We rent robots by the month to small assembly shops. Our units travel often, change hands and get crashed by new operators, so we want a floor-mounted six-axis industrial robot arm built for that life.

1. It carries 8 kg including the gripper, with the centre of gravity up to 50 mm ahead of the tool face and 50 mm off its axis.
2. It reaches 904 mm from the first axis to the wrist centre. The first axis turns through at least 300°.
3. Speeds from base to tool are at least 260, 120, 145, 330, 165 and 540°/s.
4. It repeats a position within ±0.03 mm.
5. It weighs at most 55 kg and has points for a hoist. The base fits 250 × 420 mm, without the mating plugs.
6. It runs from our existing cabinets, which give 200 V three-phase and 2,800 W. Their cables end in MIL-5015 size 28 plugs, inserts 28-21 (power) and 28-12 (signals).
7. It is sealed to IP54, with no cable outside the arm to snag.
8. It bolts to our plinths with four M10 on a 174 mm square. The tool face is ISO 9409-1-31.5-4-M5. Near the tool we need an 8-pole M12 socket and air for 4 mm hose.
9. Running one of the first three axes into its end of travel, at full speed and load, must not break the main structure. Whatever takes the blow must be replaceable.
10. It holds its load when power fails, and still knows its position after storage without power.
11. Our technicians can change any motor with hand tools and without taking the arm apart.
12. We expect 1,200 a year, at a production cost of about €6,000 each without the cabinet.

# The design

**What the load asks of each axis**

1. I size the axes for 8 kg at the offsets given. The load then lies √(130² + 50²) = 139 mm from the wrist centre, because the tool face is 80 mm ahead of it. Link weights are estimates until parts are weighed.

| Axis | Holding torque, worst pose | Drive, rated / peak |
|---|---|---|
| J1 | none from gravity | 118 / 304 N m |
| J2 | 8 × 9.81 × 0.959 = 75, plus about 85 for the links: 160 N m | 178 / 484 |
| J3 | 8 × 9.81 × 0.559 = 44, plus about 21: 65 N m | 87 / 204 |
| J4, J5 | 8 × 9.81 × 0.139 = 11, plus about 1: 12 N m | 17 / 52 and 16 / 37 |
| J6 | 8 × 9.81 × 0.05 = 4 N m | 5.4 / 18 |

J1 only accelerates. With about 15 kg m² at full stretch, 304 N m gives 20 rad/s², less the motor's own inertia.

**Reach and the shape of the arm**

2. The shoulder stands 85 mm forward and 370 mm up. The upper arm is 400 mm, and the forearm is 417.5 mm with a 40 mm offset: 85 + 400 + √(417.5² + 40²) = 904.4 mm.

3. The upper arm is a fork round the turret and elbow. A single-sided arm would save a casting and two bearings, but belt and moving cables would then share one side. With the fork, the belt runs on one side and the cables on the other. A ball bearing on the cable side also supports J2, J3 and J5. These bearings float 0.6 mm along their axes, so the reducer alone locates each joint along its axis.

**Precision through six reducers**

4. All six joints use strain wave reducers. One arcminute of play in a planetary gearbox at J1 would move the tool face by 984 × 0.00029 = 0.29 mm, ten times the target. J1's crossed roller bearing has about 190 N m of static tilt to bear, and is ordered for it. J2's peak torque alone tilts it by up to 484 N m, so the order must also name a rating for moving loads, still to be worked out.

5. J2's 1,000 W motor sits on its axis and drives 160:1 directly. Its 140 mm length passes through the 108 mm bore of the turret's cable-side hub.

6. J1 and J3 use belts. J1's axis must stay hollow for the harness, so its motor stands 150 mm behind it in the connector box. J3's motor is 126 mm long and would not fit across an elbow about 104 mm wide. It lies across the upper arm, 187 mm nearer the shoulder, which also takes 2.9 × 9.81 × 0.187 = 5 N m off J2. J4 and J5 have belts too; J6 is direct.

7. The fastest motor is J4's: 367.5°/s × 50 × 44/24 needs 5,615 rpm. The motor is therefore ordered for 6,000 rpm.

**Castings that carry the torque**

8. The nine structural pieces are sand cast in A356-T6. Milling the base from solid would start with a 200 × 344 × 214 mm block of 40 kg. Die casting needs nine costly dies for 1,200 sets a year, and the turret's cored inside would not release. The cost aim decides for sand.

9. The upper arm's belt side is weakest at its motor opening. If its 6 mm floor alone carried J2's peak torque, without walls or bridge, the stress would be about 53 MPa, against a yield of about 165 MPa. In a crash J2's buffer gives 17.5 × 0.086 = 1.5 kN m, which by the same sum reaches that yield. The arm with its walls, bridge and six support screws must therefore be calculated for crash and fatigue.

10. Twelve M6 screws on an 80 mm circle join J2's output to the arm. Peak torque asks 484 / 0.04 / 12 = 1.0 kN of friction from each. A class 12.9 screw at 13 kN preload and 0.15 friction holds about 2 kN. Steel rings spread the heads' load over the aluminium at J1, J2, J3 and J5.

**Surviving an operator's mistake**

11. J1 meets a padded steel block at 170°, two degrees past its range. The block is clamped through slots and slips at about 10.4 kN: 10.4 × 28 mm = 291 J, against an estimated 235 J. A drive still pushing at its peak would add 304 × 28 / 97 = 88 J, which is too much, so the controller must cut it on impact or the slots must be longer. A rigid stop would pass the whole shock to the turret's dog.

12. Two polyurethane buffers each stop J2 and J3, also two degrees past their ranges. They land on a cast wall backed by ribs and on cast lugs, never on a cover.

**Cables inside moving joints**

13. J1's harness twists over 0.6 m: 168 / 0.6 = 280° a metre. J4's harness, coil included, also has about 0.6 m between its ties, which gives 297°. The cable is rated for 360°. At J2 and J3 the leads wind round drums like a clock spring. Ties and padded saddles hold them either side of the joints.

14. The power socket gives J1 to J3 two poles a phase. A battery board under the base's lid keeps the encoder counts, from a 3.6 V lithium cell of AA size. A cable tie holds the cell in its holder, because a knock that threw it out would lose the counts. Every motor has a spring-applied brake.

**Making**

- Castings: 1.2° draft and 2 mm stock on most milled faces. Both reducer seats of the upper arm are cut from one side.
- Side covers, elbow cap and wrist cap: moulded ABS. The arm and forearm covers are symmetrical, so one mould each serves both sides.
- Cable drums: moulded PA6, with window edges leaning 4° where the mould halves shut.
- Tool end, retainer, flange, clamp ring and J2 adapter: turned C45, then drilled or milled, blackened.
- Stop block: milled 42CrMo4.
- Motor plates, bottom plate, connector panel, rings, saddles and brackets: laser-cut steel, bent where needed, zinc plated. The lid is painted steel, the datum plate stainless. J4 and J5 share one motor plate.
- Outlet box: milled aluminium. Turret cover, zero plate and outlet plate: aluminium sheet.
- Cable tubes: turned acetal. Battery and branch boards: FR4.
- Gaskets, clamp pads and stop pads: die cut. Rubber goes from 1 to 0.8 mm under metal covers, foam from 1.2 to 0.8 mm under moulded ones.
- Bought: motors, reducers, bearings, belts, pulleys, buffers, connectors, the battery's cell and holder, seals and fasteners.

**Assembly and service**

1. Fit the stop, J1 reducer, motor, belt and battery board to the base.
2. Bolt on the turret through its back opening, draw the harness up and tie it, then fit J2's reducer from the belt side and its motor from the cable side. Pass the harness on through the hub, plug in the motor and close the turret's cover.
3. Build the upper arm with J3's drive and the elbow on the bench. Bolt it to J2.
4. Fit both support bearings, the arm support and the drums. The support settles on its bearings before its six screws are tightened.
5. Fit J4's drive and the neck. Build wrist and forearm as one unit. Draw the harness into the neck, lay its coil there and bolt the forearm on.
6. Clamp the harness under its saddles, close the remaining covers, and master each joint with a 3 mm blade in its slots.

**Check against the brief**

1. Load: held at rest by calculation, with the least margin at J2, 160 of 178 N m. Bearings and life under moving loads are to be tested.
2. Reach: met, 904.4 mm. First axis: met, 336°. Beyond 118° either way the controller keeps J2 above −120°, to clear the connector box.
3. Speeds: 297.5, 138.5, 166, 367.5, 187.5 and 600°/s by gearing; to be tested under load.
4. Repeatability: to be tested.
5. Mass: 50 kg by design, of which motors and reducers are 22.6 kg; to be weighed. Base: met, 200 × 370 mm over the sockets. Hoist points: missed. Four M8 threads take lifting eyes, but they lie only 174 and 180 mm up, below the centre of gravity, so the robot could tip over in them and must not hang from them. A bolt-on turret bracket must carry the eyes above that centre, still to be worked out with the arm folded. The upper arm sweeps over the turret, so the bracket must come off before J2 moves.
6. Voltage and sockets: met. Power: missed by 50 W on the nameplates, which add up to 2,850 W. The controller must limit their simultaneous load to 2,800 W, which isn't set up yet. The buyer must say whether the cabinets can do so, and whether their pin assignment and encoder protocol suit these motors.
7. No outside cable: met for the robot's own leads, but not for the gripper's (see 8). IP54: to be tested.
8. Plinth and tool face: met. The socket and air fitting are the right types, but they sit on the forearm, about 157 mm behind the wrist axis, so the gripper's own lead and hose must cross the wrist outside. Leading them inside takes a hollow J6 drive and a bigger wrist. Question to the buyer: is that worth its cost, or may both stay outside in a sleeve?
9. Crash: to be tested. J1's stop is enough only if the controller cuts the drive on impact. J2's buffer takes about 75 J against an estimated 70 J, a thin margin that heavier links or the drive's push would use up, so it needs a larger buffer. J3's upper stop may load its reducer past its momentary rating, so the reducer is inspected and the axis mastered again after a full-speed crash. This stays open until a softer buffer keeps the reducer within its rating.
10. Brakes, battery board and cell: fitted; holding and storage life to be tested.
11. Motor change: met for J1, J3 and J5. Each brake is part of its motor, so an axis is free while its motor is out. J1 carries no weight. J3's 65 N m is too much to hold by hand, so the gripper comes off, the upper arm leans 60° forward and the forearm hangs with its weight straight under the elbow, where it no longer turns the axis. J3 then stands at about −38°, inside its range, and the tool face hangs 370 + 400 × cos 60° − 497.5 = 72 mm above the plinth. A dead J3 motor can't swing the forearm there. One technician then bears it at the wrist, at most 21 / 0.42 = 50 N without the gripper, and guides it down while another releases J3's brake from the cabinet. Missed for J2: a bolt-on prop must hold its 160 N m while the motor is out, and is still to be worked out. For J4 to J6 the gripper must come off first, which leaves about 1 N m to hold by hand. J4's motor must leave the elbow past the leads and their tube; to be tested. J2's motor comes out only after its cable drum is unscrewed and the leads in the hub are unplugged in the upper arm and drawn back, because the motor's adapter nearly fills the hub's bore; to be tested. Missed for J6, whose tool end must come off as well. Its wave generator must stay in the cup while the motor leaves through the wrist cap's opening; how the new shaft is seated has to be worked out.
12. Cost: not costed; prices for 1,200 sets must be added up against the €6,000 before release. Sand castings, shared covers, the shared motor plate and only two motor frame sizes serve it.

**To do next**

The model that follows lacks these changes, and all hold up its release.

1. Design and load-test the hoist bracket and J2's prop.
2. Get the buyer's answer on the gripper's lead, then rework J6 to suit. Whatever the answer, its motor must come out with the tool end in place.
3. Work out the moving and crash loads, then rate J1's bearing, check J1's stop and the upper arm, and give J2 and J3 buffers to suit.

design.py (build123d, millimetres) builds the pieces and their assembly, and ends with product, the parts list, where each made piece names the folder of its shop programs. Part 1 of 5:

FILE: design.py
"""Six-axis assembly robot: 904.4 mm reach, 8 kg payload, 50 kg."""
import math
from bisect import bisect
from collections import namedtuple
from functools import cache
from itertools import accumulate

from build123d import *


# ---------------------------------------------------------------- axes
SHOULDER_X, SHOULDER_H = 85, 370
ARM_L, ELBOW_OFFSET, FOREARM_L, FLANGE_X = 400, 40, 417.5, 80
POSE = {"J1": 90, "J2": 55.5, "J3": -45.5, "J4": 0, "J5": -30, "J6": 0}
RANGE = {"J1": (-168, 168), "J2": (-143, 66), "J3": (-47, 197), "J4": (-178, 178), "J5": (-125, 133), "J6": (-360, 360)}
# Over the connector box, beyond 118 degrees of J1 either way, the controller keeps J2 above -120
SPEED = {"J1": 297.5, "J2": 138.5, "J3": 166, "J4": 367.5, "J5": 187.5, "J6": 600}

# Links above the base: x along the link, y up, +z to the belt side, -z to the cable side.
TURRET = Rot(90, 0, 0)
ARM = TURRET * Pos(SHOULDER_X, SHOULDER_H) * Rot(0, 0, 90 + POSE["J2"])
ELBOW = ARM * Pos(ARM_L, 0) * Rot(0, 0, POSE["J3"] - 90)
FORK = ELBOW * Pos(FOREARM_L, ELBOW_OFFSET)
WRIST = FORK * Rot(0, 0, POSE["J5"])
ALONG, FLIP = Rot(0, 90, 0), Rot(180, 0, 0)  # z along the link; z turned round
ROLL = ELBOW * Pos(0, ELBOW_OFFSET) * ALONG
TOOL = WRIST * ALONG


def ring(d, n, start=0, at=(0, 0)):
    """n points on a bolt circle."""
    return [(at[0] + d / 2 * math.cos(math.radians(start + 360 * k / n)), at[1] + d / 2 * math.sin(math.radians(start + 360 * k / n))) for k in range(n)]


def grid(w, h, at=(0, 0)):
    """The corners of a rectangle."""
    return [(at[0] + i * w / 2, at[1] + j * h / 2) for i, j in ((1, 1), (-1, 1), (-1, -1), (1, -1))]


def both(*points):
    """The points and their mirror images across the link."""
    return [*points, *((x, -y) for x, y in points[::-1] if y)]


def shifted(points, by):
    return [(x + by[0], y + by[1]) for x, y in points]


def swung(points, angle):
    """The points turned about the origin."""
    return [tuple(Vector(x, y).rotate(Axis.Z, angle))[:2] for x, y in points]


def mirrored(points):
    """The same places, seen from the other side of the link."""
    return [(x, -y) for x, y in points]


def over(z, x=0, y=0):
    return Plane((x, y, z), (1, 0, 0), (0, 0, 1))


def under(z, x=0, y=0):
    return Plane((x, y, z), (1, 0, 0), (0, 0, -1))


def ahead(x, y=0):
    return Plane((x, y, 0), (0, 0, -1), (1, 0, 0))


def behind(x, y=0):
    return Plane((x, y, 0), (0, 0, 1), (-1, 0, 0))


def above(y, x=0):
    return Plane((x, y, 0), (1, 0, 0), (0, 1, 0))


def below(y, x=0):
    return Plane((x, y, 0), (1, 0, 0), (0, -1, 0))


# ---------------------------------------------------------------- shop standards
STOCK, DRAFT, LEAD_IN = 2, 1.2, 0.5  # machining stock and draft of the castings, which are A356 heat treated to T6; chamfer at each seat
FIT, LUG_R = 0.04, 2  # play of a spigot in its seat; corners of the cast lugs
EDGE_BREAK, SHUT_OFF = 0.3, 4  # chamfer that the mill puts on the castings' open edges; lean of a window's edge, where a mould's halves shut on each other
SLOPE = math.tan(math.radians(DRAFT))
PITCH = {3: 0.5, 4: 0.7, 5: 0.8, 6: 1, 8: 1.25, 10: 1.5, 12: 1.75}
CLEAR = {3: 3.4, 4: 4.5, 5: 5.5, 6: 6.6, 8: 9, 10: 11}
HEAD = {3: 5.5, 4: 7, 5: 8.5, 6: 10, 8: 13, 10: 16}
KEY = {3: 2.5, 4: 3, 5: 4, 6: 5, 8: 6, 10: 8}
GASKET_GAP, GASKET_T, FOAM_T = 0.8, 1, 1.2  # rubber under metal covers, foam under moulded ones
COVER_FOOT = {3: 5.4, 4: 6.6}  # a moulded cover bears on a foot at each screw, which sets the foam's squeeze
# A cover is gated under the edge of one foot, and the casting's rim is relieved there for the gate's stub: how far the gate and the relief reach in; the relief's size and depth
GATE_REACH, RELIEF_REACH, RELIEF, RELIEF_DEPTH = 1.2, 1.5, (6, 12), 0.7
DOWEL_D, DOWEL_L, DOWEL_DEPTH, SMALL_DOWEL = 5, 12, 6.5, (3, 10)
DIAMOND, DIAMOND_PRESS = (5, 2.3), 0.01  # a diamond pin's flanks lie on a rhombus with these diagonals, which leaves two lands 1 wide; its p6 shank's interference
# A blade that slides into a slot on each side of a joint masters it: J2 at 60 degrees, J3 at 90, the others at 0. Each slot: angle, radius, depth
ZERO_W, ZERO_L = 3, 20
ZERO = {"base": (45, 79, 6), "turret": (-135, 81, 6), "plate": (78, 88.5, 2), "arm": (72, 79.5, 6), "support": (0, 59, 5), "elbow": (0, 70, 3),
        "nose": (90, 48.5, 4), "neck": (-90, 51, 6), "cheek": (90, 33, 3), "wrist": (-90, 34.5, 4), "retainer": (22.5, 25, 2), "flange": (22.5, 20, 4)}
UP, DOWN = (Align.CENTER, Align.CENTER, Align.MIN), (Align.CENTER, Align.CENTER, Align.MAX)

# ---------------------------------------------------------------- bought drive parts
Servo = namedtuple("Servo", "frame flange pilot pilot_h pcd screw screws shaft shaft_l key stator brake encoder encoder_d plug plugs_at")
SERVO_100 = Servo(40, 5, 30, 2.5, 46, 4, 2, 8, 25, 3, 44, 27, 18, 36, 7, (62.5, 84))
SERVO_150 = SERVO_100._replace(stator=52, plugs_at=(70.5, 92))
SERVO_750 = Servo(80, 8, 70, 3, 90, 6, 4, 19, 35, 6, 60, 34, 24, 66, 10, (85, 113))
SERVO_1000 = SERVO_750._replace(stator=74, plugs_at=(28, 58))  # both plugs stand on the stator, behind the turret's cover
Gear = namedtuple("Gear", "od ft pcd screw body depth out_z length bore shaft out_d out_pcd out_n out_screw in_d in_pcd in_screw")
GEAR_1 = Gear(147, 11, 132, 5, 115, 32.5, 25, 65.5, 36, 44, 97, 72, 12, 5, 54, 45, 4)  # hollow unit, size 32
GEAR_2 = GEAR_1._replace(depth=16, bore=0, out_pcd=80, out_screw=6)  # high-torque hat unit for a motor's shaft, size 32
GEAR_3 = Gear(115, 9, 102, 4, 90, 27.5, 21, 55.5, 29, 35, 76, 57, 12, 4, 42, 35.5, 3)  # high-torque hollow unit, size 25
GEAR_4 = Gear(95, 8, 84, 3, 74, 25.5, 21.5, 54, 21, 26, 62, 46, 8, 4, 34, 27.5, 3)  # hollow unit, size 20
GEAR_SCREWS, GEAR_IN_THREAD, GEAR_OUT_THREAD = 12, 4.5, 2.5  # the last in diameters
PILOT, PILOT_GAP = 3, 0.6  # depth at which a link centres on a reducer's output; its gap to the housing
GEAR_2_BACK, GEAR_2_MOUTH, GEAR_2_SET_Z = [p for a in (-14, 14) for p in ring(96, 4, a)], 80, 4
GEAR_5_D, GEAR_5_L, GEAR_5_OUT_D, GEAR_5_BOSS_D, GEAR_5_BOSS_L = 62, 23, 46, 30, 10  # flat unit with input shaft, size 17
GEAR_5_BACK, GEAR_5_OUT, GEAR_5_DOWEL = ring(50, 8, 22.5), ring(26, 8), [(-19.5, 0)]
CUP_OD, CUP_W, CUP_DEPTH, CUP_TEETH_D, CUP_BOSS_D, CUP_BOSS_T, CUP_HUB_D, CUP_HUB_L = 50, 6, 18.5, 35.56, 23, 3, 14.6, 10  # cup set, size 14
CUP_SCREWS, CUP_BOSS_SCREWS, CUP_BOSS_M, CUP_BOSS_DOWELS, CUP_BORE = ring(44, 6, 15), ring(17, 6), 4, ring(18.5, 2, 90), 11
RATIO = {"J1": 80, "J2": 160, "J3": 100, "J4": 50, "J5": 100, "J6": 50}
BEARING_2, BEARING_3, BEARING_5, BEARING_6 = (120, 150, 16), (80, 100, 10), (45, 58, 7), (25, 41, 8)
FLOAT = 0.6  # end play of a support bearing's outer ring
# Each ring of the J6 bearing is 8 -0.075 wide; it lies on a shim that is picked, from 0.15 to 0.35 in steps of 0.01, so that it stands proud of its seat by the nip
NIP, SHIM_T, INNER_SHIM, OUTER_SHIM = 0.03, 0.2, (25.5, 29), (37, 40.5)
SEAL_6 = (40, 47, 4)
Profile = namedtuple("Profile", "pitch width back land tooth groove depth tip face rim hub_l set_screw")
HTD5 = Profile(5, 15, 1.17, 0.57, ((0.58, 1.94), (1.07, 1.61), (1.44, 0.97), (1.6, 0)), 3.5, 2.1, 0.5, 17, 1.5, 8, 5)
HTD3 = Profile(3, 9, 0.8, 0.38, ((0.35, 1.15), (0.65, 0.94), (0.88, 0.55), (0.96, 0)), 2, 1.25, 0.3, 11, 1.2, 7.5, 4)
Belt = namedtuple("Belt", "profile teeth driven driver")
BELT_1, BELT_3, BELT_4, BELT_5 = Belt(HTD5, 100, 44, 36), Belt(HTD5, 105, 36, 24), Belt(HTD3, 69, 44, 24), Belt(HTD3, 110, 30, 20)
PULLEY_PILOT, PULLEY_WEB = 5, 6


def pitch_r(profile, teeth):
    return teeth * profile.pitch / (2 * math.pi)


def span(belt):
    """Distance between the axes of a belt's pulleys."""
    r1, r2, c = pitch_r(belt.profile, belt.driven), pitch_r(belt.profile, belt.driver), 100
    for _ in range(20):
        a = math.asin((r1 - r2) / c)
        c = (belt.teeth * belt.profile.pitch - r1 * (math.pi + 2 * a) - r2 * (math.pi - 2 * a)) / (2 * math.cos(a))
    return round(c, 2)


def input_end(gear):
    return gear.out_z + 1 - gear.length


def belt_level(gear, belt):
    """Middle of the belt, from the reducer's seat."""
    return input_end(gear) + PULLEY_PILOT - belt.profile.face / 2


def hub_to_belt(profile):
    return profile.hub_l + profile.rim + profile.face / 2


def servo_screws(servo):
    return ring(servo.pcd, servo.screws, 45)


def out_screws(gear):
    return ring(gear.out_pcd, gear.out_n, 180 / gear.out_n)


def out_dowel(gear):
    """It stands between two of the output's screws and clocks the link."""
    return [(-gear.out_pcd / 2, 0)]


# Motor plates: size along and across the belt, thickness, slots, their screw, where the pulley's hub begins
Plate = namedtuple("Plate", "servo length width t slots screw hub")
PLATE_1 = Plate(SERVO_750, 86, 112, 6, grid(36, 95, (10, 0)), 6, 7)
PLATE_3 = Plate(SERVO_750, 124, 84, 6, grid(102, 52), 6, 7)
PLATE_S = Plate(SERVO_100, 42, 62, 4, grid(16, 52, (-6, 0)), 4, 3)
SLOT_TRAVEL, WASHER = 4, {4: (4.3, 9, 0.8), 6: (6.4, 12, 1.6), 8: (8.4, 16, 1.6)}
# An eccentric bush on one screw of each plate draws the belt tight: body, hexagon, its height, throw (outward is positive)
Eccentric = namedtuple("Eccentric", "d across h throw")
ECCENTRIC, ECCENTRIC_SLOT = {4: Eccentric(8, 9, 3, 1), 6: Eccentric(11, 13, 4, -1.5)}, 1
# Steel rings that spread the output screws' load over the castings: outside, bore, thickness
RING_1, RING_2, RING_3, RING_5, RING_1_FLATS = (83, 60, 2), (94, 66, 3), (66, 48, 2), (32.5, 19, 1.5), 79
# Bent tongues that the harness is tied to behind each joint: width, waist, thickness, where the leg's face lies, its height, the waist's
Tongue = namedtuple("Tongue", "width waist t face leg tie")
TONGUE_1, TONGUE, WAIST_L = Tongue(13, 9, 2, 11, 20, 13), Tongue(10, 6, 1.5, -14, 16, 9), 4.6
TIE_FOOT, TIE_SCREWS = (24, 7), [(-8, 0), (8, 0)]
TIE_BRACKET_4, TIE_BRACKET_5 = (90, 22), (0, 17.8)  # direction from the axis, distance of the screws' line
# Drums on the J2 and J3 hubs, round which the harness winds like a clock spring: radius, height, wall, flange, screws, the window's sector, the tie's direction and radii
Drum = namedtuple("Drum", "r h wall flange screws window tie_angle tie")
# Polyurethane buffers on cast lugs stop J2 and J3 two degrees outside their ranges: across, long, stud, its length
Buffer = namedtuple("Buffer", "d length m stud")
BUFFER_2, BUFFER_3, OVERRUN = Buffer(30, 22, 8, 10), Buffer(20, 25, 5, 6), 2

# ---------------------------------------------------------------- base
FOOT, FOOT_T, FOOT_R, FOOT_SPOT, FOOT_WASHER = 200, 28, 8, (24, 0.5), (10.5, 23, 2.5)
FOOT_BOLTS, FOOT_DOWELS = grid(174, 174), [(-90, -50), (90, -50)]  # dowel holes
SOLE = Plane((0, 0, 0), (-1, 0, 0), (0, 0, -1))
BARREL_D, BASE_H, BASE_WALL, DECK_T = 165, 214, 8, 18
BASE_PAD, BASE_PAD_AT = (24, 20), (83, -36, 180)
# Threads for four swivelling lifting eyes, in the barrel's pads and the box's sides; a ring of 44 turns freely on each
EYE_M, EYE_DEPTH, EYE_SPOTS, BOX_EYE_AT = 8, 16, (36, 26), (70, 119, 174)
EYE_SEATS = {side: [Plane((side * x, y, z), (0, side, 0), (side, 0, 0)) for x, y, z in (BASE_PAD_AT, BOX_EYE_AT)] for side in (-1, 1)}
DATUM_PLATE = (130, 26, 1.5)
BOX_W, BOX_Y, BOX_H, BOX_REAR_WALL = 142, 245, 194, 14  # connector box
FLOOR_RECESS, FLOOR_R, FLOOR_W, FLOOR_T = 6, 90, 152, 2
FLOOR_SCREWS = [*ring(169, 6)[3:], (84.5, 0), *grid(141, 120, (0, 158))]
LID_AT, LID, LID_WINDOW, LID_T = (0, 177.5), (136, 120), (114, 96), 2
LID_HOLES = [(-45, -54.5), (45, -54.5), *grid(125, 65, (0, 12.5)), (0, 54.5)]  # the lid fits one way round only
LID_SCREWS = shifted(LID_HOLES, LID_AT)
PANEL_Z, PANEL, PANEL_WINDOW, PANEL_T = 104, (112, 140), (86, 116), 3
PANEL_FACE = Plane((0, BOX_Y, PANEL_Z), (-1, 0, 0), (0, 1, 0))
PANEL_SCREWS = [*grid(100, 128), (50, 0), (-50, 0)]
SOCKETS, SOCKET_FLANGE, SOCKET_PITCH, SOCKET_D = [(12, -28), (12, 28)], 51, 39.7, 42  # MIL-5015 shell size 28
AIR_INLET, EARTH_STUD, EARTH_LUG = (-30, 28), (-30, -28), (13, 0.8)  # lug: reach, thickness
SOCKET_PINS = {"power": ring(33, 18, 20) + ring(22, 12) + ring(11, 6) + [(0, 0)], "signal": ring(30, 16, 11) + ring(17, 9) + [(0, 0)]}  # inserts 28-21 and 28-12
EARTH_NUT, TOOTHED_WASHER = (5, 8, 4.7), (5.3, 10, 0.6)
# The J1 stop is clamped through slots, at 25 N m a screw: in a crash it slips at about 10.4 kN, well under what the dog bears, and takes up 290 J
STOP_BAR, STOP_Y, STOP_H, STOP_ANGLE = (166, 27, 7), 102.5, 21.5, 170
STOP_SCREWS, STOP_M, STOP_DEPTH, STOP_SLIP, STOP_PAD = [(-46, 106.5), (46, 106.5)], 8, 19, 28, (14, 10, 4)
ROOF_Y, BELT_WAY, BELT_WAY_Y, BELT_WAY_Z = 88, (76, 36), 122, 187  # where the box's faced roof begins; room over the J1 motor's pulley for the belt to pass
MOTOR_1_Y = span(BELT_1)
BELT_1_Z = BASE_H + belt_level(GEAR_1, BELT_1)
MOTOR_1_Z = BELT_1_Z - hub_to_belt(HTD5) - PLATE_1.hub
PLATE_1_SCREWS = [(-y, MOTOR_1_Y + x) for x, y in PLATE_1.slots]
LEDGE_T, BASE_EARTH, BASE_EARTH_Z, BASE_EARTH_D = 12, (50, 189), 132, 12  # a bare pad under the ledge takes the earth wire
BRACKET, BRACKET_T, BRACKET_HOLES = (26, 80, 14), 1.5, ((-6, 8.5), (6, 8.5))  # width, leg, flange
BRACKET_FACE = Plane((-56.5, MOTOR_1_Y + 10, MOTOR_1_Z - LEDGE_T), (0, -1, 0), (1, 0, 0))
BRACKET_SCREWS = [(BRACKET_FACE.origin.X + z, BRACKET_FACE.origin.Y - x) for x, z in BRACKET_HOLES]
TIE, TIE_SLOT, POWER_TIE, SIGNAL_TIE = (3.6, 1.2, 8), (4.6, 2.2), (48.5, 73.5), (19.5, 35.5)  # band's width, thickness and room for cables; slots along the leg
BATTERY_BOARD, BATTERY_BOARD_AT, BOARD_T, SPACER = (100, 28), (0, 210), 1.6, (3.2, 6, 3)  # it stands on the ledges behind the J1 motor, under the lid
BATTERY_SCREWS, BATTERY_PLUG = grid(92, 20), (-39, 0)
BATTERY_THREADS = shifted(BATTERY_SCREWS, BATTERY_BOARD_AT)
CELL_X, CELL_PEG, CELL_HOLDER_HOLES = 10, 2.64, ((-23.24, 6), (23.24, -6))
CELL, CELL_HOLDER = (14.5, 50.5), (56, 17, 14, 1.5)  # AA cell: across, long; its holder: length, width, height, floor

# ---------------------------------------------------------------- turret
SKIRT_D, SKIRT_Y, LEDGE_Y, TURRET_WALL = 173, 216.5, 246, 8
HEAD_R, HEAD_W = 75, 57  # half width
CHEEK_AT, CHEEK_R, CHEEK_BLEND = (-5, 249), (67.5, 41.5), 25  # cone between head and skirt
BREAST = ((SKIRT_Y - 2 * STOCK, 87.5), (245, 87.5), (265, 89.5), (282, 95), (305, 110))  # height, front
CREASE = (1.5, 4)  # the upright facet between skirt and breast
LUG_X, LUG_W, LUG_Y, LUG_BLEND, DOG_X, DOG_Y, DOG_BEVEL = 104, 18, 239, 4, 90, 202, (2.5, 8)
DOG_LUG_W, DOG_FLARE, DOG_BLEND = 24, 22, 2  # the dog's lug flares into the breast
BACK_ANGLE, BACK_R = 62.6, 73
BACK_NORMAL = Vector(-math.sin(math.radians(BACK_ANGLE)), math.cos(math.radians(BACK_ANGLE)), 0)
BACK_FACE = Plane(Vector(SHOULDER_X, SHOULDER_H, 0) + BACK_NORMAL * BACK_R, (0, 0, 1), BACK_NORMAL)  # y runs up the slope
BACK_AT, BACK_COVER, BACK_WINDOW, BACK_T = (0, -58), (106, 228), (80, 202), 1.5  # the opening lies over all the J1 screws and the J2 plugs
BACK_SCREWS = [*grid(93, 186, (0, -73)), *grid(93, 62, (0, -73)), (-25, 50), (25, 50)]
HUMP, HUMP_DEPTH, HUMP_ROOM = (-10, 58), 30, (42, 36)  # carries the back on past the head: from, to; its room's end and half width
# The edge of the arm's support meets the J2 buffers, so far along it, on the cable side; each takes 75 J in 10 mm, at 17.5 kN
STOPS_2, STOP_2_Z, STOP_LUG_2 = ((RANGE["J2"][1] + OVERRUN, 71), (RANGE["J2"][0] - OVERRUN, 86)), -79, (34, 26, -95)  # lug: wide, thick, its end
CREST, CREST_W = ((70, 440), (78, 461), (99, 462), (101, 440)), 47
ZERO_PLATE, ZERO_PLATE_AT, ZERO_SCREWS = (35, 10, 2), (97.5, 454), [(85, 455), (94.5, 455)]
CHIN_AT, CHIN_R = (102, 287), 9
J1_FACE, TURRET_FLOOR, TURRET_HOLE = BASE_H + GEAR_1.out_z, 12, 52
TURRET_RECESSES = ((GEAR_1.od + 5, J1_FACE - 7), (GEAR_1.body + 4, J1_FACE - PILOT))
HUB_2_BORE, HUB_STEP, ADAPTER_T, ADAPTER_D, ADAPTER_SPIGOT = 108, 61, 12, 106, 2
ORING_2, GROOVE_2, MOTOR_ORING_2, MOTOR_GROOVE_2 = (84, 1.5), (83.5, 87.7, 1.15), (74, 1.5), (73.5, 77.7, 1.15)
DRUM_2, DRUM_SKIRT_R, DRUM_FLOOR = Drum(37, 39, 2, (63, 2.5), ring(114, 4, 45), (65, 125), 20, (34.8, 44.6)), 53.5, 14
Tube = namedtuple("Tube", "od bore length flange")
TUBE_1, TUBE_4, TUBE_FLANGE_T = Tube(34, 30, 82, 58), Tube(19.5, 16.5, 76, 37), 3.5

# ---------------------------------------------------------------- upper arm
ARM_R2, ARM_R3, ARM_BLEND = 84.5, 65.5, 60
WAIST = ((70, 67.5), (340, 58.5))
ARM_IN, ARM_RIM, ARM_WALL = 59, 100, 6
ARM_SCREWS = both((-80, 0), (0, 80), (80, 62.8), (151, 60.3), (242, 57.3), (321, 54.6), (ARM_L, 61), (ARM_L + 61, 0))
ARM_GATE, ARM_SLOT = ARM_SCREWS[3], 1  # the holes beside the gate locate the cover; the others are slots, this much longer along the arm, for the scatter of its shrinkage
BRIDGE_X, BRIDGE_INSET, BRIDGE_WALL = (102, 274), 3, 5
BRIDGE_NOSE = (33, 156)  # it narrows toward J2, to pass the dog's lug while the buffer gives: half width there, where it begins
BRIDGE_SCREWS = both((137, 40), (166, 48), (262, 43))  # the support has no dowels: it settles on its two bearings before these are tightened
STOP_RIB, STRIKER, STRIKER_BOSS = (50, 18, 88), (20, 18, 38), (28, 76)  # ribs behind the edge that meets the J2 buffers (start, wide, top); lugs that meet the J3 buffers (wide, thick, end) and their backing
STRIKER_SLOPE = ((72, 48), (87, STRIKER[2]))  # the inner striker's end slopes, to pass over the elbow: radius about J3, height
SUPPORT_PAD_Z, SUPPORT_BOSS_D = 69, 20
J2_FACE, J2_WEB = HEAD_W + GEAR_2.out_z, 10
J3_FACE = 52
J3_SEAT = J3_FACE + GEAR_3.out_z
MOTOR_3_X = ARM_L - span(BELT_3)
BELT_3_Z = J3_SEAT - belt_level(GEAR_3, BELT_3)
MOTOR_3_Z = BELT_3_Z - hub_to_belt(HTD5) - PLATE_3.hub
PLATE_3_SCREWS = [(MOTOR_3_X - x, y) for x, y in PLATE_3.slots]
MOTOR_3_WINDOW, SUPPORT_WINDOW, SUPPORT_WINDOW_AT = (88, 86), (36, 60), (152, 0)
POST_Z, SADDLE_Z = 76, 84  # posts for the board and the junction; ribs for the cable saddles
Saddle = namedtuple("Saddle", "gap height span length width t screw")
SADDLE, SMALL_SADDLE, SADDLE_BEND = Saddle(44, 11, 64, 75, 12, 1.5, 4), Saddle(14, 7, 28, 37, 9, 1, 3), 1.5
TRUNK_PAD, LEAD_PAD, WRIST_PAD = 6, 10, 4  # foam under the saddles
ARM_SADDLES = (118, 282)
SADDLE_SCREWS = [(x, y) for x in ARM_SADDLES for y in (-SADDLE.span / 2, SADDLE.span / 2)]
BRANCH_BOARD, BRANCH_AT, BRANCH_SCREWS = (76, 56), (214, -17), grid(68, 48)
BRANCH_PLUGS = {"trunk": (-29, 5), "J3": (-24, -15), "J4": (27, -14), "J5": (27, 0), "J6": (27, 14), "lamp": (6, -21), "user": (2, 21)}
PLUG_H = 8  # where a lead meets its plug on a board
JUNCTION, JUNCTION_AT, JUNCTION_SCREWS = (36, 20, 14), (214, 28), [(-24, 0), (24, 0)]
Cover = namedtuple("Cover", "skirt bevel height wall screw notch floor")
ARM_COVER, FORE_COVER = Cover(9, 24, 25, 2.5, 4, 8.2, 3.2), Cover(8, 23, 24, 2.5, 3, 6.6, 3.2)

# ---------------------------------------------------------------- elbow
ELBOW_TILT, SEAM_TILT, SEAM_X = 10, 20, -47  # the rows and the cap's seam lean by this much
ELBOW_ROWS = [(-80, -66, 88, -51, 51, 2.8, 0), (-18, -71, 94.5, -52, 52, 2.8, 0), (15, -66, 100.5, -52, 52, 2.7, 0), (50, -45, 106.5, -52.4, 52.4, 2.6, 0), (85, -22, 110, -54.5, 54.5, 2.5, 0)]
ELBOW_DOME, ELBOW_WALL, CAP_WALL = 45, 6, 2.5
ELBOW_LEAN = Rot(0, 0, -ELBOW_TILT)
SEAM = Plane(Rot(0, 0, -SEAM_TILT) * behind(SEAM_X).location)
CAP_SEAT = SEAM.offset(GASKET_GAP)
CAP_SCREWS, CAP_FLOOR = [(-33, 54), (33, 54), (-38, -21), (38, -21)], 3
CAP_GATE_AT, CAP_GATE = (49.7, 17), (4, 1.3)  # the mould's gate meets a small flat on the rim: its width and height
ELBOW_FRONT, ELBOW_BLEND, NOSE_D, NOSE_X, NOSE_MARK, J4_SEAT = 70, 4, 102, 89, (10, 2), 81
ELBOW_PADS, ELBOW_PAD_D, ELBOW_PAD_Y, LAMP_X, LAMP_Y, LAMP_THREAD = (14, 56), 14, 101, 0, 94.5, 8
HUB_3_BORE, J3_WEB, J3_HOLE, J4_THREAD = 68, 8, 44, 10
# The J3 buffers stand on the cable side: J3 as it meets them, their seat, its heading; each takes 39 J in 11.5 mm, at 7.8 kN
STOPS_3, STOP_3_Z, STOP_LUG_3 = ((RANGE["J3"][0] - OVERRUN, (81, -6), -92), (RANGE["J3"][1] + OVERRUN, (77.5, 83), 147)), -47, (44, 18, -57)  # lug: wide, thick, its end
DRUM_3 = Drum(27, 45, 2, (42, 2), [ring(74, 1, angle)[0] for angle in (45, 145, 305)], (160, 255), 270, (24.8, 32.6))  # it fits one way round only
MOTOR_4_Y = ELBOW_OFFSET - span(BELT_4)
BELT_4_X = J4_SEAT + belt_level(GEAR_4, BELT_4)
MOTOR_4_X = BELT_4_X - hub_to_belt(HTD3) - PLATE_S.hub
PLATE_4_SCREWS = [(y, MOTOR_4_Y - x) for x, y in PLATE_S.slots]

# ---------------------------------------------------------------- forearm
J4_FACE = J4_SEAT + GEAR_4.out_z
FORK_REAR, FORK_H, FORK_R, FORK_TAPER = -219, 47, 35, 10
NECK_END = FOREARM_L + FORK_REAR
NECK_ROUND = ((J4_FACE - PILOT - STOCK, 50), (112, 51), (129, 40))  # along, radius
NECK_SQUARE, NECK_FLANGE, NECK_FLANGE_T, NECK_SCOOP, NECK_MARK_X = 84, 88, 9, (130, 28), 106.5
NECK_RIB, NECK_RIB_X, NECK_RIB_R = (12, 18), 118, 50
NECK_DOWEL = [(-22, 37.5)]  # clocks the fork
NECK_BORE, NECK_WEB, NECK_HOLE, SPIGOT_D, SPIGOT_L = 70, 9, 28, 74, 3
NECK_SCREWS, NECK_SPOTS, NECK_SPOT = grid(70, 70), grid(90.5, 90.5), (40, 3)  # spot faces
FORK_IN, FORK_RIM, FORK_WALL, FORK_GAP_R = 42, 65, 5, 88  # widths
FORE_SCREWS = both((-214, 40), (-103, 43.2), (-12, 33.8), (31.2, 0))
FORE_GATE = FORE_SCREWS[1]
FORK_SCREWS, FORK_DOWELS, FORK_PAD_Z = both((-195, 35), (-98, 33)), [(-211, 0), (-95, 0)], 49
DOWEL_SLOT = (6, DOWEL_D + FIT / 2)  # the support takes the rear dowel in a slot that points at the front one, so that their distance may scatter
FORK_REAR_STOCK, FORK_REAR_DOWEL = 3.5, [(-x, y) for x, y in NECK_DOWEL]
FORK_POSTS = (((58, 38), both((FORK_REAR, FORK_H))), ((30, 11), [(FORK_REAR - 1, 0)]), ((40, 38), both((-84, FORK_H - 1))), ((20, 11), [(-90.5, 0)]))  # for screws and dowels
FORK_CREST, FORK_CREST_W = ((-123, 41.5), (-112, 51), (-78, 52), (-78.5, 41.5)), 36  # the user's plug lies beside it
FORK_HOLE, FORK_WINDOW, FORK_WINDOW_AT, MOTOR_5_WINDOW = 40, (40, 40), (-176, 0), (54, 43)
FORE_SADDLE_X, FORE_SADDLE_Z = -140, 56
FORE_SADDLE_SCREWS = both((FORE_SADDLE_X, SMALL_SADDLE.span / 2))
OUTLET_X, OUTLET_Y, OUTLET, OUTLET_STEP, OUTLET_ROOM = -175.5, 44, (28, 52, 26), (4, 11), (21, 32, 22)
OUTLET_SEAT_SIZE, OUTLET_SCREWS, OUTLET_SINK = (39, 53), grid(11, 43, (-3.5, 0)), 6.5
OUTLET_FACE = Plane((OUTLET[0] / 2, 0, 13.5), (0, 1, 0), (1, 0, 0))  # y is up
OUTLET_PLATE, OUTLET_PLATE_SCREWS, OUTLET_MOUTH = (50, 24, 4), grid(41, 14), (32, 14)
OUTLET_PORT_Y, OUTLET_PORTS = 1.5, ((8, 12), (-9.5, 8))  # port: across, thread
J5_FACE = 30
J5_SEAT, J5_FLOOR = J5_FACE + GEAR_5_L, 5
MOTOR_5_X = -span(BELT_5)
PULLEY_5_Z = J5_SEAT + GEAR_5_BOSS_L + 1
BELT_5_Z = PULLEY_5_Z + HTD3.rim + HTD3.face / 2
MOTOR_5_Z = 58
PLATE_5_SCREWS = [(MOTOR_5_X - x, y) for x, y in PLATE_S.slots]
MOTOR_5_WINDOW_AT = (MOTOR_5_X - 3, 0)

# ---------------------------------------------------------------- wrist
WRIST_R, WRIST_W, WRIST_REAR, WRIST_REAR_H, WRIST_NOSE_D, WRIST_NOSE_X = 39, 40, -41, 34, 66, 52
WRIST_CAP = ((0, 79, 67, 9), (9, 76, 59, 12), (20, 71, 50, 14), (34, 62, 44, 16))  # depth, width, height, corner radius
WRIST_CAP_SCREWS = grid(66, 54)
WRIST_CAP_GATE = WRIST_CAP_SCREWS[0]
HUB_5_BORE, HUB_5_STEP, J5_WEB = 33, 43, 4
TOOL_END_D, RETAINER_X, RETAINER_T, FLUTE_D, FLUTE_PCD = 64, 68, 8, 8, 67
RETAINER_RECESS = (52, 2)  # frees the 6 mm of the flange's rim that a tool centres on
TOOL_END_SCREWS, FLUTES = ring(59, 8), ring(FLUTE_PCD, 8, 22.5)
REGISTER_D, REGISTER_X, REGISTER_GAP = 45, 65.5, 0.3  # the retainer centres on the tool end, whose face stays clear of it
TOOL_END_DOWEL, LONG_DOWEL, LONG_DOWEL_X = ring(58.6, 1, 213.75), (3, 28), 47  # clocks the retainer and the tool end on the wrist
TOOL_END_SPIGOT, TOOL_END_BORE, CLAMP_RING_D, CLAMP_RING_T = 53, 37.5, 29, 2.5
BEARING_6_X = RETAINER_X - BEARING_6[2]
CUP_SEAT = BEARING_6_X - CLAMP_RING_T - CUP_DEPTH
MOTOR_6_X, MOTOR_6_WEB, MOTOR_6_FACE = 23, 5.5, (46, 46)
MOTOR_ORING_6, MOTOR_GROOVE_6 = (30, 1), (32.8, 0.75)  # round the motor's pilot
PLUG_X, PLUG_Y = CUP_SEAT - CUP_W - 2, 32  # plugged hole over the wave generator's set screw
ORING_6, GROOVE_6 = (50, 1.5), (50.6, 2, 47)  # groove: diameter, width, place
FLANGE_D, FLANGE_T, FLANGE_RECESS, FLANGE_PIN = 40, 10, (20, 5), (15.75, 0)  # ISO 9409-1-31.5-4-M5
FLANGE_SCREWS, FLANGE_DEPTH, FLANGE_PILOT_L, FLANGE_STEP = ring(31.5, 4, 45), 7.5, 5, (36.6, 0.7)  # step: diameter, gap to the bearing
FLANGE_HUB_THREAD, CLAMP_RING_PIN_D, CLAMP_RING_BREAK = 8, 3.2, 0.3  # the ring's bore is chamfered to clear the pilot's root


# ---------------------------------------------------------------- features
def turned(*points):
    """A solid of revolution about z through (radius, z) points."""
    with BuildPart() as body:
        with BuildSketch(Plane.XZ):
            with BuildLine():
                Polyline(*points, close=True)
            make_face()
        revolve(axis=Axis.Z)
    return body.part


def thread_depth(m):
    return 2 * m + 2


def cut_at(plane, points, tool):
    with Locations(plane):
        with Locations(*points):
            add(tool, mode=Mode.SUBTRACT)


def tapped(plane, points, m, depth=None):
    """Blind threads; the tap drill goes two pitches deeper."""
    depth, r = depth or thread_depth(m), (m - PITCH[m]) / 2
    end = depth + 2 * PITCH[m]
    cut_at(plane, points, turned((0, 0), (m / 2, 0), (m / 2, -depth), (r, -depth), (r, -end), (0, -end - r * math.tan(math.radians(20)))))


def drilled(plane, points, d, depth):
    """Plain holes, through threads and counterbores."""
    cut_at(plane, points, Solid.make_cylinder(d / 2, depth, Plane((0, 0, -depth))))


def reamed(plane, points, d=DOWEL_D, depth=DOWEL_DEPTH):
    r = d / 2 - 0.1
    cut_at(plane, points, turned((0, 0), (d / 2, 0), (d / 2, -depth), (r, -depth), (r, -depth - 1), (0, -depth - 1 - r * math.tan(math.radians(20)))))


def seat(plane, d, depth):
    """A bored seat with its lead-in."""
    cut_at(plane, [(0, 0)], turned((0, 0), (d / 2 + LEAD_IN, 0), (d / 2, -LEAD_IN), (d / 2, -depth), (0, -depth)))


def journal(plane, d, length, around):
    """Clears the metal round a spigot that ends at the plane, and gives it a lead-in."""
    cut_at(plane, [(0, 0)], turned((d / 2 - LEAD_IN, 0), (around / 2, 0), (around / 2, -length), (d / 2, -length), (d / 2, -LEAD_IN)))


def faced(plane, size=(1200, 1200), at=(0, 0), height=20):
    """Takes off the stock that stands on a plane."""
    cut_at(plane, [at], Solid.make_box(*size, height, Plane((-size[0] / 2, -size[1] / 2, 0))))


def window(plane, size, depth, r, at=(0, 0)):
    with BuildSketch(plane) as shape:
        with Locations(at):
            RectangleRounded(*size, r)
    extrude(shape.sketch, amount=-depth, mode=Mode.SUBTRACT)


def zero_slot(plane, name):
    """A radial slot that is open outward; the plane's origin lies on the joint's axis."""
    angle, r, depth = ZERO[name]
    with BuildSketch(plane) as shape:
        with PolarLocations(r + ZERO_L / 2, 1, angle):
            SlotCenterToCenter(ZERO_L, ZERO_W)
    extrude(shape.sketch, amount=-depth, mode=Mode.SUBTRACT)


def tie_screws(angle, distance):
    return swung(shifted(TIE_SCREWS, (0, distance)), angle - 90)


def boss(plane, points, d, height, mode=Mode.ADD):
    """Drafted bosses that are d across at the plane and reach back from it."""
    with Locations(plane):
        with Locations(*points):
            Cone(d / 2 + height * SLOPE, d / 2, height, align=DOWN, mode=mode)


def stack(outline, *levels):
    """A drafted or bevelled body through (inset, z) levels of an outline."""
    return Solid.make_loft([outline(inset).outer_wire().moved(Pos(0, 0, z)) for inset, z in levels], ruled=True)


def rounded_box(w, h, r, at=(0, 0)):
    def outline(inset):
        with BuildSketch() as shape:
            with Locations(at):
                RectangleRounded(w - 2 * inset, h - 2 * inset, r - inset)
        return shape.face()
    return outline


def level(shape, z):
    return shape.edges().filter_by(lambda e: abs(e.bounding_box().min.Z - z) < 0.01 and abs(e.bounding_box().max.Z - z) < 0.01)


def section(x, y0, y1, z0, z1, n, mid, slope):
    """The outline across x of a sculpted body; n is 2 for an ellipse and more for a fuller shape."""
    y, half, edges = (y0 + y1) / 2, (y1 - y0) / 2, []
    for high in (z1 - mid, z0 - mid):
        lean = min(slope * abs(high), 0.6 * half)
        turns = [k * math.pi / 400 for k in range(401)]
        rise = [abs(math.sin(t)) ** (2 / n) if 0 < k < 400 else 0 for k, t in enumerate(turns)]
        fine = [Vector(x, y + (half - lean * r) * math.copysign(abs(math.cos(t)) ** (2 / n), math.cos(t)), mid + high * r) for t, r in zip(turns, rise)]
        run = [0, *accumulate((b - a).length for a, b in zip(fine, fine[1:]))]
        spots = [(bisect(run, s := run[-1] * k / 12) - 1, s) for k in range(1, 12)]
        points = [fine[0], *(fine[i] + (fine[i + 1] - fine[i]) * ((s - run[i]) / (run[i + 1] - run[i])) for i, s in spots), fine[-1]]
        ways = [Vector(0, -lean, way * high).normalized() * (run[-1] / 12) for way in (1, -1)]
        edges.append(Edge.make_spline(points, ways, parameters=list(range(13)), scale=False))
    return Wire(edges)


def even(rows, count=22):
    """Rows at even steps on curves that pass through the given ones."""
    steps = [math.hypot(b[0] - a[0], max(abs(v - u) for u, v in zip(a[1:5], b[1:5]))) for a, b in zip(rows, rows[1:])]
    rates = [[(v - u) / h for u, v in zip(a, b)] for a, b, h in zip(rows, rows[1:], steps)]
    slopes = [rates[0], *([2 * p * q / (p + q) if p * q > 0 else 0 for p, q in zip(a, b)] for a, b in zip(rates, rates[1:])), rates[-1]]
    out = []
    for i in range(count):
        s, k = i * sum(steps) / (count - 1), 0
        while k < len(steps) - 1 and s > steps[k]:
            s, k = s - steps[k], k + 1
        t, h = s / steps[k], steps[k]
        out.append([(1 + 2 * t) * (1 - t) ** 2 * a + t * (1 - t) ** 2 * h * p + t * t * (3 - 2 * t) * b + t * t * (t - 1) * h * q for a, b, p, q in zip(rows[k], rows[k + 1], slopes[k], slopes[k + 1])])
    return out


def sculpted(rows, dome, wall, at):
    """A smooth body along x through rows (x, y0, y1, z0, z1, n, mid), domed at its start; with a wall, the room inside."""
    rows = [(x, y0 + wall, y1 - wall, z0 + wall, z1 - wall, n, mid) for x, y0, y1, z0, z1, n, mid in rows]
    x, y0, y1, z0, z1, n, mid = rows[0]
    y = (y0 + y1) / 2
    tip = [(x + wall + (dome - wall) * (1 - math.sqrt(1 - f * f)), y + (y0 - y) * f, y + (y1 - y) * f, z0 * f, z1 * f, n, mid) for f in (0.12, 0.2, 0.3, 0.4, 0.5, 0.6, 0.7, 0.8, 0.87, 0.93, 0.97, 1)]
    return Solid.make_loft([at * section(*r, 1.5 * SLOPE) for r in even(tip + rows[1:])])


# ---------------------------------------------------------------- base
def barrel_r(z):
    return BARREL_D / 2 + (BASE_H - z) * SLOPE


def floor_outline(inset=0):
    with BuildSketch() as shape:
        Circle(FLOOR_R - inset)
        with Locations((0, (BOX_Y - 4) / 2)):
            RectangleRounded(FLOOR_W - 2 * inset, BOX_Y - 4 - 2 * inset, 24 - inset)
        fillet(shape.vertices().filter_by_position(Axis.Y, 20, 70), 12 + inset)
    return shape.face()


@cache
def base_pattern():
    top, rear, foot = BASE_H + STOCK, BOX_Y + 1.7, FOOT_T + STOCK
    with BuildPart() as base:
        add(turned((0, 0), (barrel_r(0), 0), (barrel_r(BASE_H - 5), BASE_H - 5), (BARREL_D / 2 - 2, top), (0, top)))
        add(stack(rounded_box(FOOT, FOOT + 1.5, FOOT_R, (0, -0.75)), (0, -STOCK), (foot * SLOPE, FOOT_T)))
        add(stack(rounded_box(FLOOR_W + 10, rear + 3, FOOT_R, (0, (rear + 3) / 2)), (0, -STOCK), (foot * SLOPE, FOOT_T)))
        add(stack(rounded_box(BOX_W, rear, 12, (0, rear / 2)), (-BOX_H * SLOPE, 0), (0, BOX_H + STOCK)))
        fillet(level(base.part, FOOT_T).filter_by(lambda e: e.geom_type == GeomType.CIRCLE and e.radius > 50), 5)
        for pad, _ in EYE_SEATS.values():
            with BuildSketch(pad.offset(STOCK)):
                RectangleRounded(*BASE_PAD, 1.5)
            extrude(amount=-22, taper=-2)
    return base.part


@cache
def base_core():
    deck, rear = BASE_H - DECK_T, BOX_Y - BOX_REAR_WALL
    with BuildPart() as core:
        add(turned((0, -STOCK), (barrel_r(0) - BASE_WALL, -STOCK), (barrel_r(deck) - BASE_WALL, deck - 8), (barrel_r(deck) - BASE_WALL - 4, deck), (GEAR_1.body / 2 - STOCK, deck),
                   (GEAR_1.body / 2 - STOCK, BASE_H + STOCK), (0, BASE_H + STOCK)))
        add(stack(rounded_box(BOX_W - 2 * BASE_WALL - 4, rear, 8, (0, rear / 2)), (-2, -STOCK), (0, BOX_H - 16), (4, BOX_H - 12)))
        add(stack(rounded_box(LID_WINDOW[0] - 2 * STOCK, LID_WINDOW[1] - 2 * STOCK, 8, LID_AT), (0, BOX_H - 20), (0.3, BOX_H + STOCK)))
        add(stack(rounded_box(*BELT_WAY, 8, (0, BELT_WAY_Y)), (0, BOX_H - 20), (0.5, BELT_WAY_Z)))
        for side in (-1, 1):  # ledges for the motor plate and the battery board, bosses for the stop and the lifting eyes
            add(stack(rounded_box(40, 106, 6, (side * 61.5, MOTOR_1_Y + 38.5)), (1, MOTOR_1_Z - LEDGE_T), (0, MOTOR_1_Z + STOCK)), mode=Mode.SUBTRACT)
            add(stack(rounded_box(40, 32, 8, (side * 57, STOP_SCREWS[0][1] + 6)), (1, BOX_EYE_AT[2] - 9), (0, BOX_H)), mode=Mode.SUBTRACT)
            add(stack(rounded_box(24, 22, 6, (side * 71, BASE_PAD_AT[1])), (1, BASE_PAD_AT[2] - 10), (0, deck + 1)), mode=Mode.SUBTRACT)
        boss(under(BASE_EARTH_Z - STOCK), mirrored([BASE_EARTH]), BASE_EARTH_D, 6, Mode.SUBTRACT)
        with BuildSketch(PANEL_FACE.offset(8)):
            RectangleRounded(*PANEL_WINDOW, 10)
        extrude(amount=-BOX_REAR_WALL - 12)
    return core.part


def make_base():
    with BuildPart() as base:
        add(base_pattern())
        add(base_core(), mode=Mode.SUBTRACT)
        faced(under(0))
        extrude(floor_outline(), amount=FLOOR_RECESS, dir=(0, 0, 1), mode=Mode.SUBTRACT)
        tapped(SOLE.offset(-FLOOR_RECESS), FLOOR_SCREWS, 4)
        reamed(SOLE, FOOT_DOWELS, 8, 12)
        drilled(over(FOOT_T), FOOT_BOLTS, CLEAR[10], FOOT_T)
        drilled(over(FOOT_T), FOOT_BOLTS, *FOOT_SPOT)
        for seats in EYE_SEATS.values():
            for eye, spot in zip(seats, EYE_SPOTS):
                drilled(eye.offset(STOCK), [(0, 0)], spot, STOCK)
                tapped(eye, [(0, 0)], EYE_M, EYE_DEPTH)
        faced(over(BASE_H))
        seat(over(BASE_H), GEAR_1.body, DECK_T + 1)
        tapped(over(BASE_H), ring(GEAR_1.pcd, GEAR_SCREWS), GEAR_1.screw)
        zero_slot(over(BASE_H), "base")
        faced(over(BOX_H), (200, 180), (0, ROOF_Y + 90), 5)
        tapped(over(BOX_H), STOP_SCREWS, STOP_M, STOP_DEPTH)
        window(over(BOX_H), LID_WINDOW, BOX_H - MOTOR_1_Z, 8, LID_AT)
        tapped(over(BOX_H), LID_SCREWS, 4, 7)
        drilled(over(MOTOR_1_Z), PLATE_1_SCREWS, PLATE_1.screw, LEDGE_T + 1)
        drilled(over(BASE_EARTH_Z), [BASE_EARTH], BASE_EARTH_D + 2, STOCK)
        drilled(over(MOTOR_1_Z), [BASE_EARTH], 5, MOTOR_1_Z - BASE_EARTH_Z)
        drilled(over(MOTOR_1_Z), BRACKET_SCREWS, 4, LEDGE_T + 1)
        drilled(over(MOTOR_1_Z), BATTERY_THREADS, 3, LEDGE_T + 1)
        faced(PANEL_FACE)
        tapped(PANEL_FACE, PANEL_SCREWS, 4, 8)
        faced(below(-FOOT / 2 + 1), (DATUM_PLATE[0] + 80, 80))
    return base.part


def stop_flank(y):
    """Half the width of the stop's wedge; the dog meets each pad flat."""
    a = math.radians(180 - STOP_ANGLE)
    return (y * math.sin(a) - LUG_W / 2 - STOP_PAD[2]) / math.cos(a)


def make_stop_block():
    length, width, t = STOP_BAR
    with BuildPart() as block:
        with BuildSketch():
            with Locations((0, STOP_Y)):
                RectangleRounded(length, width, 3)
            with Locations(*STOP_SCREWS):
                SlotCenterToCenter(2 * STOP_SLIP, CLEAR[STOP_M], mode=Mode.SUBTRACT)
        extrude(amount=t)
        with BuildSketch():
            Polygon(*[(math.copysign(stop_flank(y), x), y) for x, y in grid(length, width, (0, STOP_Y))], align=None)
        extrude(amount=STOP_H)
    return block.part


# ---------------------------------------------------------------- turret
def drafted(points, half):
    """A side profile that narrows to both sides of the parting at z = 0."""
    with BuildPart() as body:
        with BuildSketch():
            Polygon(*points, align=None)
        extrude(amount=half, both=True, taper=DRAFT)
    return body.part


def lug(points, z0, z1):
    """A drafted block on the cable side of the parting."""
    with BuildPart() as body:
        with BuildSketch(under(z0)) as plan:
            Polygon(*mirrored(points)[::-1], align=None)
            fillet(plan.vertices(), LUG_R + (z0 - z1) * SLOPE)
        extrude(amount=z0 - z1, taper=DRAFT)
    return body.part


def buffer_seat(at, heading, z):
    """A drafted face on the cable side that looks along the heading; its x runs away from the parting."""
    return Plane(Pos(*at, z) * Rot(0, 0, heading) * Rot(0, 90 + DRAFT, 0))


def buffer_lug(face, size, start):
    """The block behind such a face."""
    (width, thick, end), x = size, (face.origin.Z - start) / math.cos(math.radians(DRAFT))
    return lug([tuple(face.from_local_coords((x, y, z)))[:2] for y, z in grid(width + 2 * (start - end) * SLOPE, thick, (0, -thick / 2))], start, end)


def j2_buffer_seats():
    seats = []
    for angle, x in STOPS_2:
        side = math.copysign(1, angle)
        at, = shifted(swung([(x, side * (arm_half_width(x) + BUFFER_2.length))], 90 + angle), (SHOULDER_X, SHOULDER_H))
        seats.append(buffer_seat(at, 90 + angle - side * 90, STOP_2_Z))
    return seats

def skirt_lug(width, blend):
    """A lug that runs out of the skirt along x."""
    with BuildPart() as body:
        with BuildSketch(above(SKIRT_Y + 1)) as plan:
            Circle(SKIRT_D / 2 - 0.5)
            Rectangle(LUG_X + 1, width, align=(Align.MIN, Align.CENTER))
            fillet(plan.vertices().filter_by_position(Axis.X, 0, LUG_X), blend)
        extrude(amount=LUG_Y - SKIRT_Y - 1)
        add(drafted([(78, SKIRT_Y + 1), (LUG_X, SKIRT_Y + 1), (LUG_X, LUG_Y), (78, LUG_Y)], 35), mode=Mode.INTERSECT)
    return body.part


def stop_dog():
    """It hangs from a flared lug, with a cove all round its root."""
    half, (bevel, rise) = LUG_W / 2, DOG_BEVEL
    with BuildPart() as finger:
        with BuildSketch(ahead(DOG_X)):
            Polygon((bevel - half, DOG_Y), (half - bevel, DOG_Y), (half, DOG_Y + rise), (half, LUG_Y), (-half, LUG_Y), (-half, DOG_Y + rise), align=None)
        extrude(amount=LUG_X - DOG_X)
        add(drafted([(DOG_X, DOG_Y), (LUG_X, DOG_Y), (LUG_X, LUG_Y), (DOG_X, LUG_Y)], half + 1), mode=Mode.INTERSECT)
    with BuildPart() as dog:
        add([skirt_lug(DOG_LUG_W, DOG_FLARE), finger.part])
        fillet(dog.edges().filter_by_position(Axis.Y, SKIRT_Y, SKIRT_Y + 2).filter_by(lambda e: e.center().X > DOG_X - 1 and e.center().X < LUG_X - 1 and 1 < abs(e.center().Z) < half + 0.1), DOG_BLEND)
    return dog.part


def hump(end, height, half):
    """A block along the turret's back, from a height over that face down into the head."""
    corners = ((HUMP[0], height), (HUMP[0], -HUMP_DEPTH), (end, -HUMP_DEPTH), (end, height))
    return drafted([tuple(BACK_FACE.from_local_coords((0, y, z)))[:2] for y, z in corners], half)


def turret_trunk(wall, floor):
    """Skirt, flat sides and cones, cut off by the sloping back."""
    r, w, edge = SKIRT_D / 2 - wall, HEAD_W - 1.25 * wall, math.sqrt((SKIRT_D / 2) ** 2 - HEAD_W ** 2)
    back = BACK_FACE.offset(STOCK + 1 if not wall else -wall - 4)
    on_back = lambda y: (back.origin.X + (y - back.origin.Y) / math.tan(math.radians(BACK_ANGLE)), y)
    ledge = [(-r - 5, floor), (-r - 5, LEDGE_Y + 1), on_back(LEDGE_Y + 1)] if not wall else [on_back(floor)]
    profile = drafted([*ledge, on_back(back.origin.Y), (r + 5, SHOULDER_H), (r + 5, floor)][::-1], r + 2)
    cone = [(CHEEK_R[0] - 1.1 * wall, w), (CHEEK_R[1] - wall, r + 1)]
    with BuildPart() as sides:
        with Locations((0, 300)):
            Box(200, 220, 2 * w)
        with Locations(CHEEK_AT):
            add(turned((0, -cone[1][1]), *((a, -z) for a, z in cone[::-1]), *cone, (0, cone[1][1])))
        if not wall:
            with Locations((0, CHEEK_AT[1])):
                Box(200, 50, 200, align=(Align.CENTER, Align.MAX, Align.CENTER))
    with BuildPart() as trunk:
        with Locations(above(floor - 5)):
            Cylinder(r, 220, align=UP, rotation=(0, 0, 0))
        add(sides.part, mode=Mode.INTERSECT)
        add(profile, mode=Mode.INTERSECT)
        if not wall:
            faced(ahead(edge - 0.5), height=50)
            cheeks = trunk.faces().filter_by(GeomType.CONE).sort_by(SortBy.AREA)[-2:]
            fillet([cheek.edges().filter_by(GeomType.BSPLINE).sort_by(SortBy.LENGTH)[-1] for cheek in cheeks], CHEEK_BLEND)
    return trunk.part


@cache
def turret_pattern():
    edge = math.sqrt((SKIRT_D / 2) ** 2 - HEAD_W ** 2) - 0.5
    trunk, bottom, hub = turret_trunk(0, SKIRT_Y - 2 * STOCK), SKIRT_Y - 2 * STOCK, BEARING_2[0] / 2
    within_back = drafted([tuple(BACK_FACE.from_local_coords((0, y, z)))[:2] for y, z in grid(400, 200, (0, 2 * STOCK - 100))], 100)
    with BuildPart() as breast:
        for y, front in BREAST:
            with BuildSketch(above(y)):
                with BuildLine():
                    x, z = edge + CREASE[0], HEAD_W - CREASE[1]
                    ThreePointArc((x, -z), (front, 0), (x, z))
                    Polyline((x, z), (edge, HEAD_W), (edge - 8, z), (edge - 8, -z), (edge, -HEAD_W), (x, -z))
                make_face()
        loft()
        add(drafted([(40, bottom), (130, bottom), (130, 330), (40, 330)], 70), mode=Mode.INTERSECT)
    with BuildPart() as turret:
        add(trunk)
        add(breast.part)
        with Locations((SHOULDER_X, SHOULDER_H)):
            add(turned((0, HEAD_W + STOCK), (HEAD_R - 0.2, HEAD_W + STOCK), (HEAD_R + 1.1, 0), (HEAD_R - 0.2, -HEAD_W - 1), (hub + 5, -HEAD_W - 1), (hub + 4.5, -HUB_STEP - STOCK),
                       (hub + STOCK + 0.4, -HUB_STEP - STOCK), (hub + STOCK, -HUB_STEP - BEARING_2[2] - STOCK), (0, -HUB_STEP - BEARING_2[2] - STOCK)))
        add([skirt_lug(LUG_W, LUG_BLEND).rotate(Axis.Y, 180), stop_dog()])
        add(hump(HUMP[1], STOCK + 1, HEAD_W))
        add([buffer_lug(face, STOP_LUG_2, 0) & within_back for face in j2_buffer_seats()])
        add(drafted(CREST[::-1], CREST_W + STOCK))
        with BuildSketch():
            with Locations((CHIN_AT[0], CHIN_AT[1] + 7)):
                SlotCenterToCenter(14, 2 * CHIN_R, rotation=90)
        extrude(amount=LUG_W / 2, both=True, taper=DRAFT)
    return turret.part


@cache
def turret_core():
    trunk, (skirt, _) = turret_trunk(TURRET_WALL, J1_FACE + TURRET_FLOOR + STOCK), TURRET_RECESSES
    far, bore, hub = HUB_STEP + BEARING_2[2] + STOCK, GEAR_2.body / 2 - STOCK, HUB_2_BORE / 2 - STOCK
    with BuildPart() as core:
        add(trunk)
        add(hump(HUMP_ROOM[0], -TURRET_WALL - 4, HUMP_ROOM[1]))
        with Locations((SHOULDER_X, SHOULDER_H)):
            add(turned((0, HEAD_W + STOCK), (bore, HEAD_W + STOCK), (bore, 40), (HEAD_R - 9, 34), (HEAD_R - 9, -40), (hub, -49), (hub, -far), (0, -far)))
        with Locations(above(0)):
            add(turned((0, SKIRT_Y - 2 * STOCK), (skirt[0] / 2 - STOCK, SKIRT_Y - 2 * STOCK), (skirt[0] / 2 - STOCK - 1, skirt[1] - STOCK), (GEAR_1.body / 2, skirt[1] - STOCK),
                       (GEAR_1.body / 2 - 1, J1_FACE - PILOT - STOCK), (TURRET_HOLE / 2 - STOCK, J1_FACE - PILOT - STOCK), (TURRET_HOLE / 2 - STOCK, J1_FACE + 20), (0, J1_FACE + 20)))
    return core.part


def make_turret():
    j2 = (SHOULDER_X, SHOULDER_H)
    with BuildPart() as turret:
        add(turret_pattern())
        add(turret_core(), mode=Mode.SUBTRACT)
        drilled(below(SKIRT_Y - 10), [(0, 0)], 2 * DOG_X - 1, 10)
        for d, y in (*TURRET_RECESSES, (TUBE_1.flange + 0.2, J1_FACE + TUBE_FLANGE_T), (TURRET_HOLE, J1_FACE + TURRET_FLOOR)):
            drilled(below(SKIRT_Y), [(0, 0)], d, y - SKIRT_Y)
        seat(below(J1_FACE - PILOT), GEAR_1.out_d, PILOT)
        drilled(below(J1_FACE + TURRET_FLOOR), [(0, 0)], RING_1[0] + 1, 4)
        drilled(below(J1_FACE), out_screws(GEAR_1), CLEAR[GEAR_1.out_screw], TURRET_FLOOR)
        drilled(below(J1_FACE), out_dowel(GEAR_1), DOWEL_D, TURRET_FLOOR)
        zero_slot(below(SKIRT_Y), "turret")
        drilled(over(HEAD_W + 5), [j2], 2 * HEAD_R + 4, 5)
        seat(over(HEAD_W, *j2), GEAR_2.body, 22)
        tapped(over(HEAD_W, *j2), ring(GEAR_2.pcd, GEAR_SCREWS), GEAR_2.screw)
        faced(over(CREST_W), (46, 30), (SHOULDER_X + 7, SHOULDER_H + HEAD_R + 17), 5)
        tapped(over(CREST_W), ZERO_SCREWS, 4)
        end = under(-HUB_STEP - BEARING_2[2], *j2)
        drilled(end.offset(5), [(0, 0)], BEARING_2[0] + 16, 5)
        journal(end, BEARING_2[0], BEARING_2[2], BEARING_2[0] + 16)
        seat(end, HUB_2_BORE, 34)
        tapped(end, DRUM_2.screws, 3)
        for face in j2_buffer_seats():
            tapped(face, [(0, 0)], BUFFER_2.m, BUFFER_2.stud + 2)
        faced(BACK_FACE, (200, 250), (0, -51.5), 8)
        window(BACK_FACE, BACK_WINDOW, 14, 10, BACK_AT)
        tapped(BACK_FACE, BACK_SCREWS, 4, 7)
    return turret.part
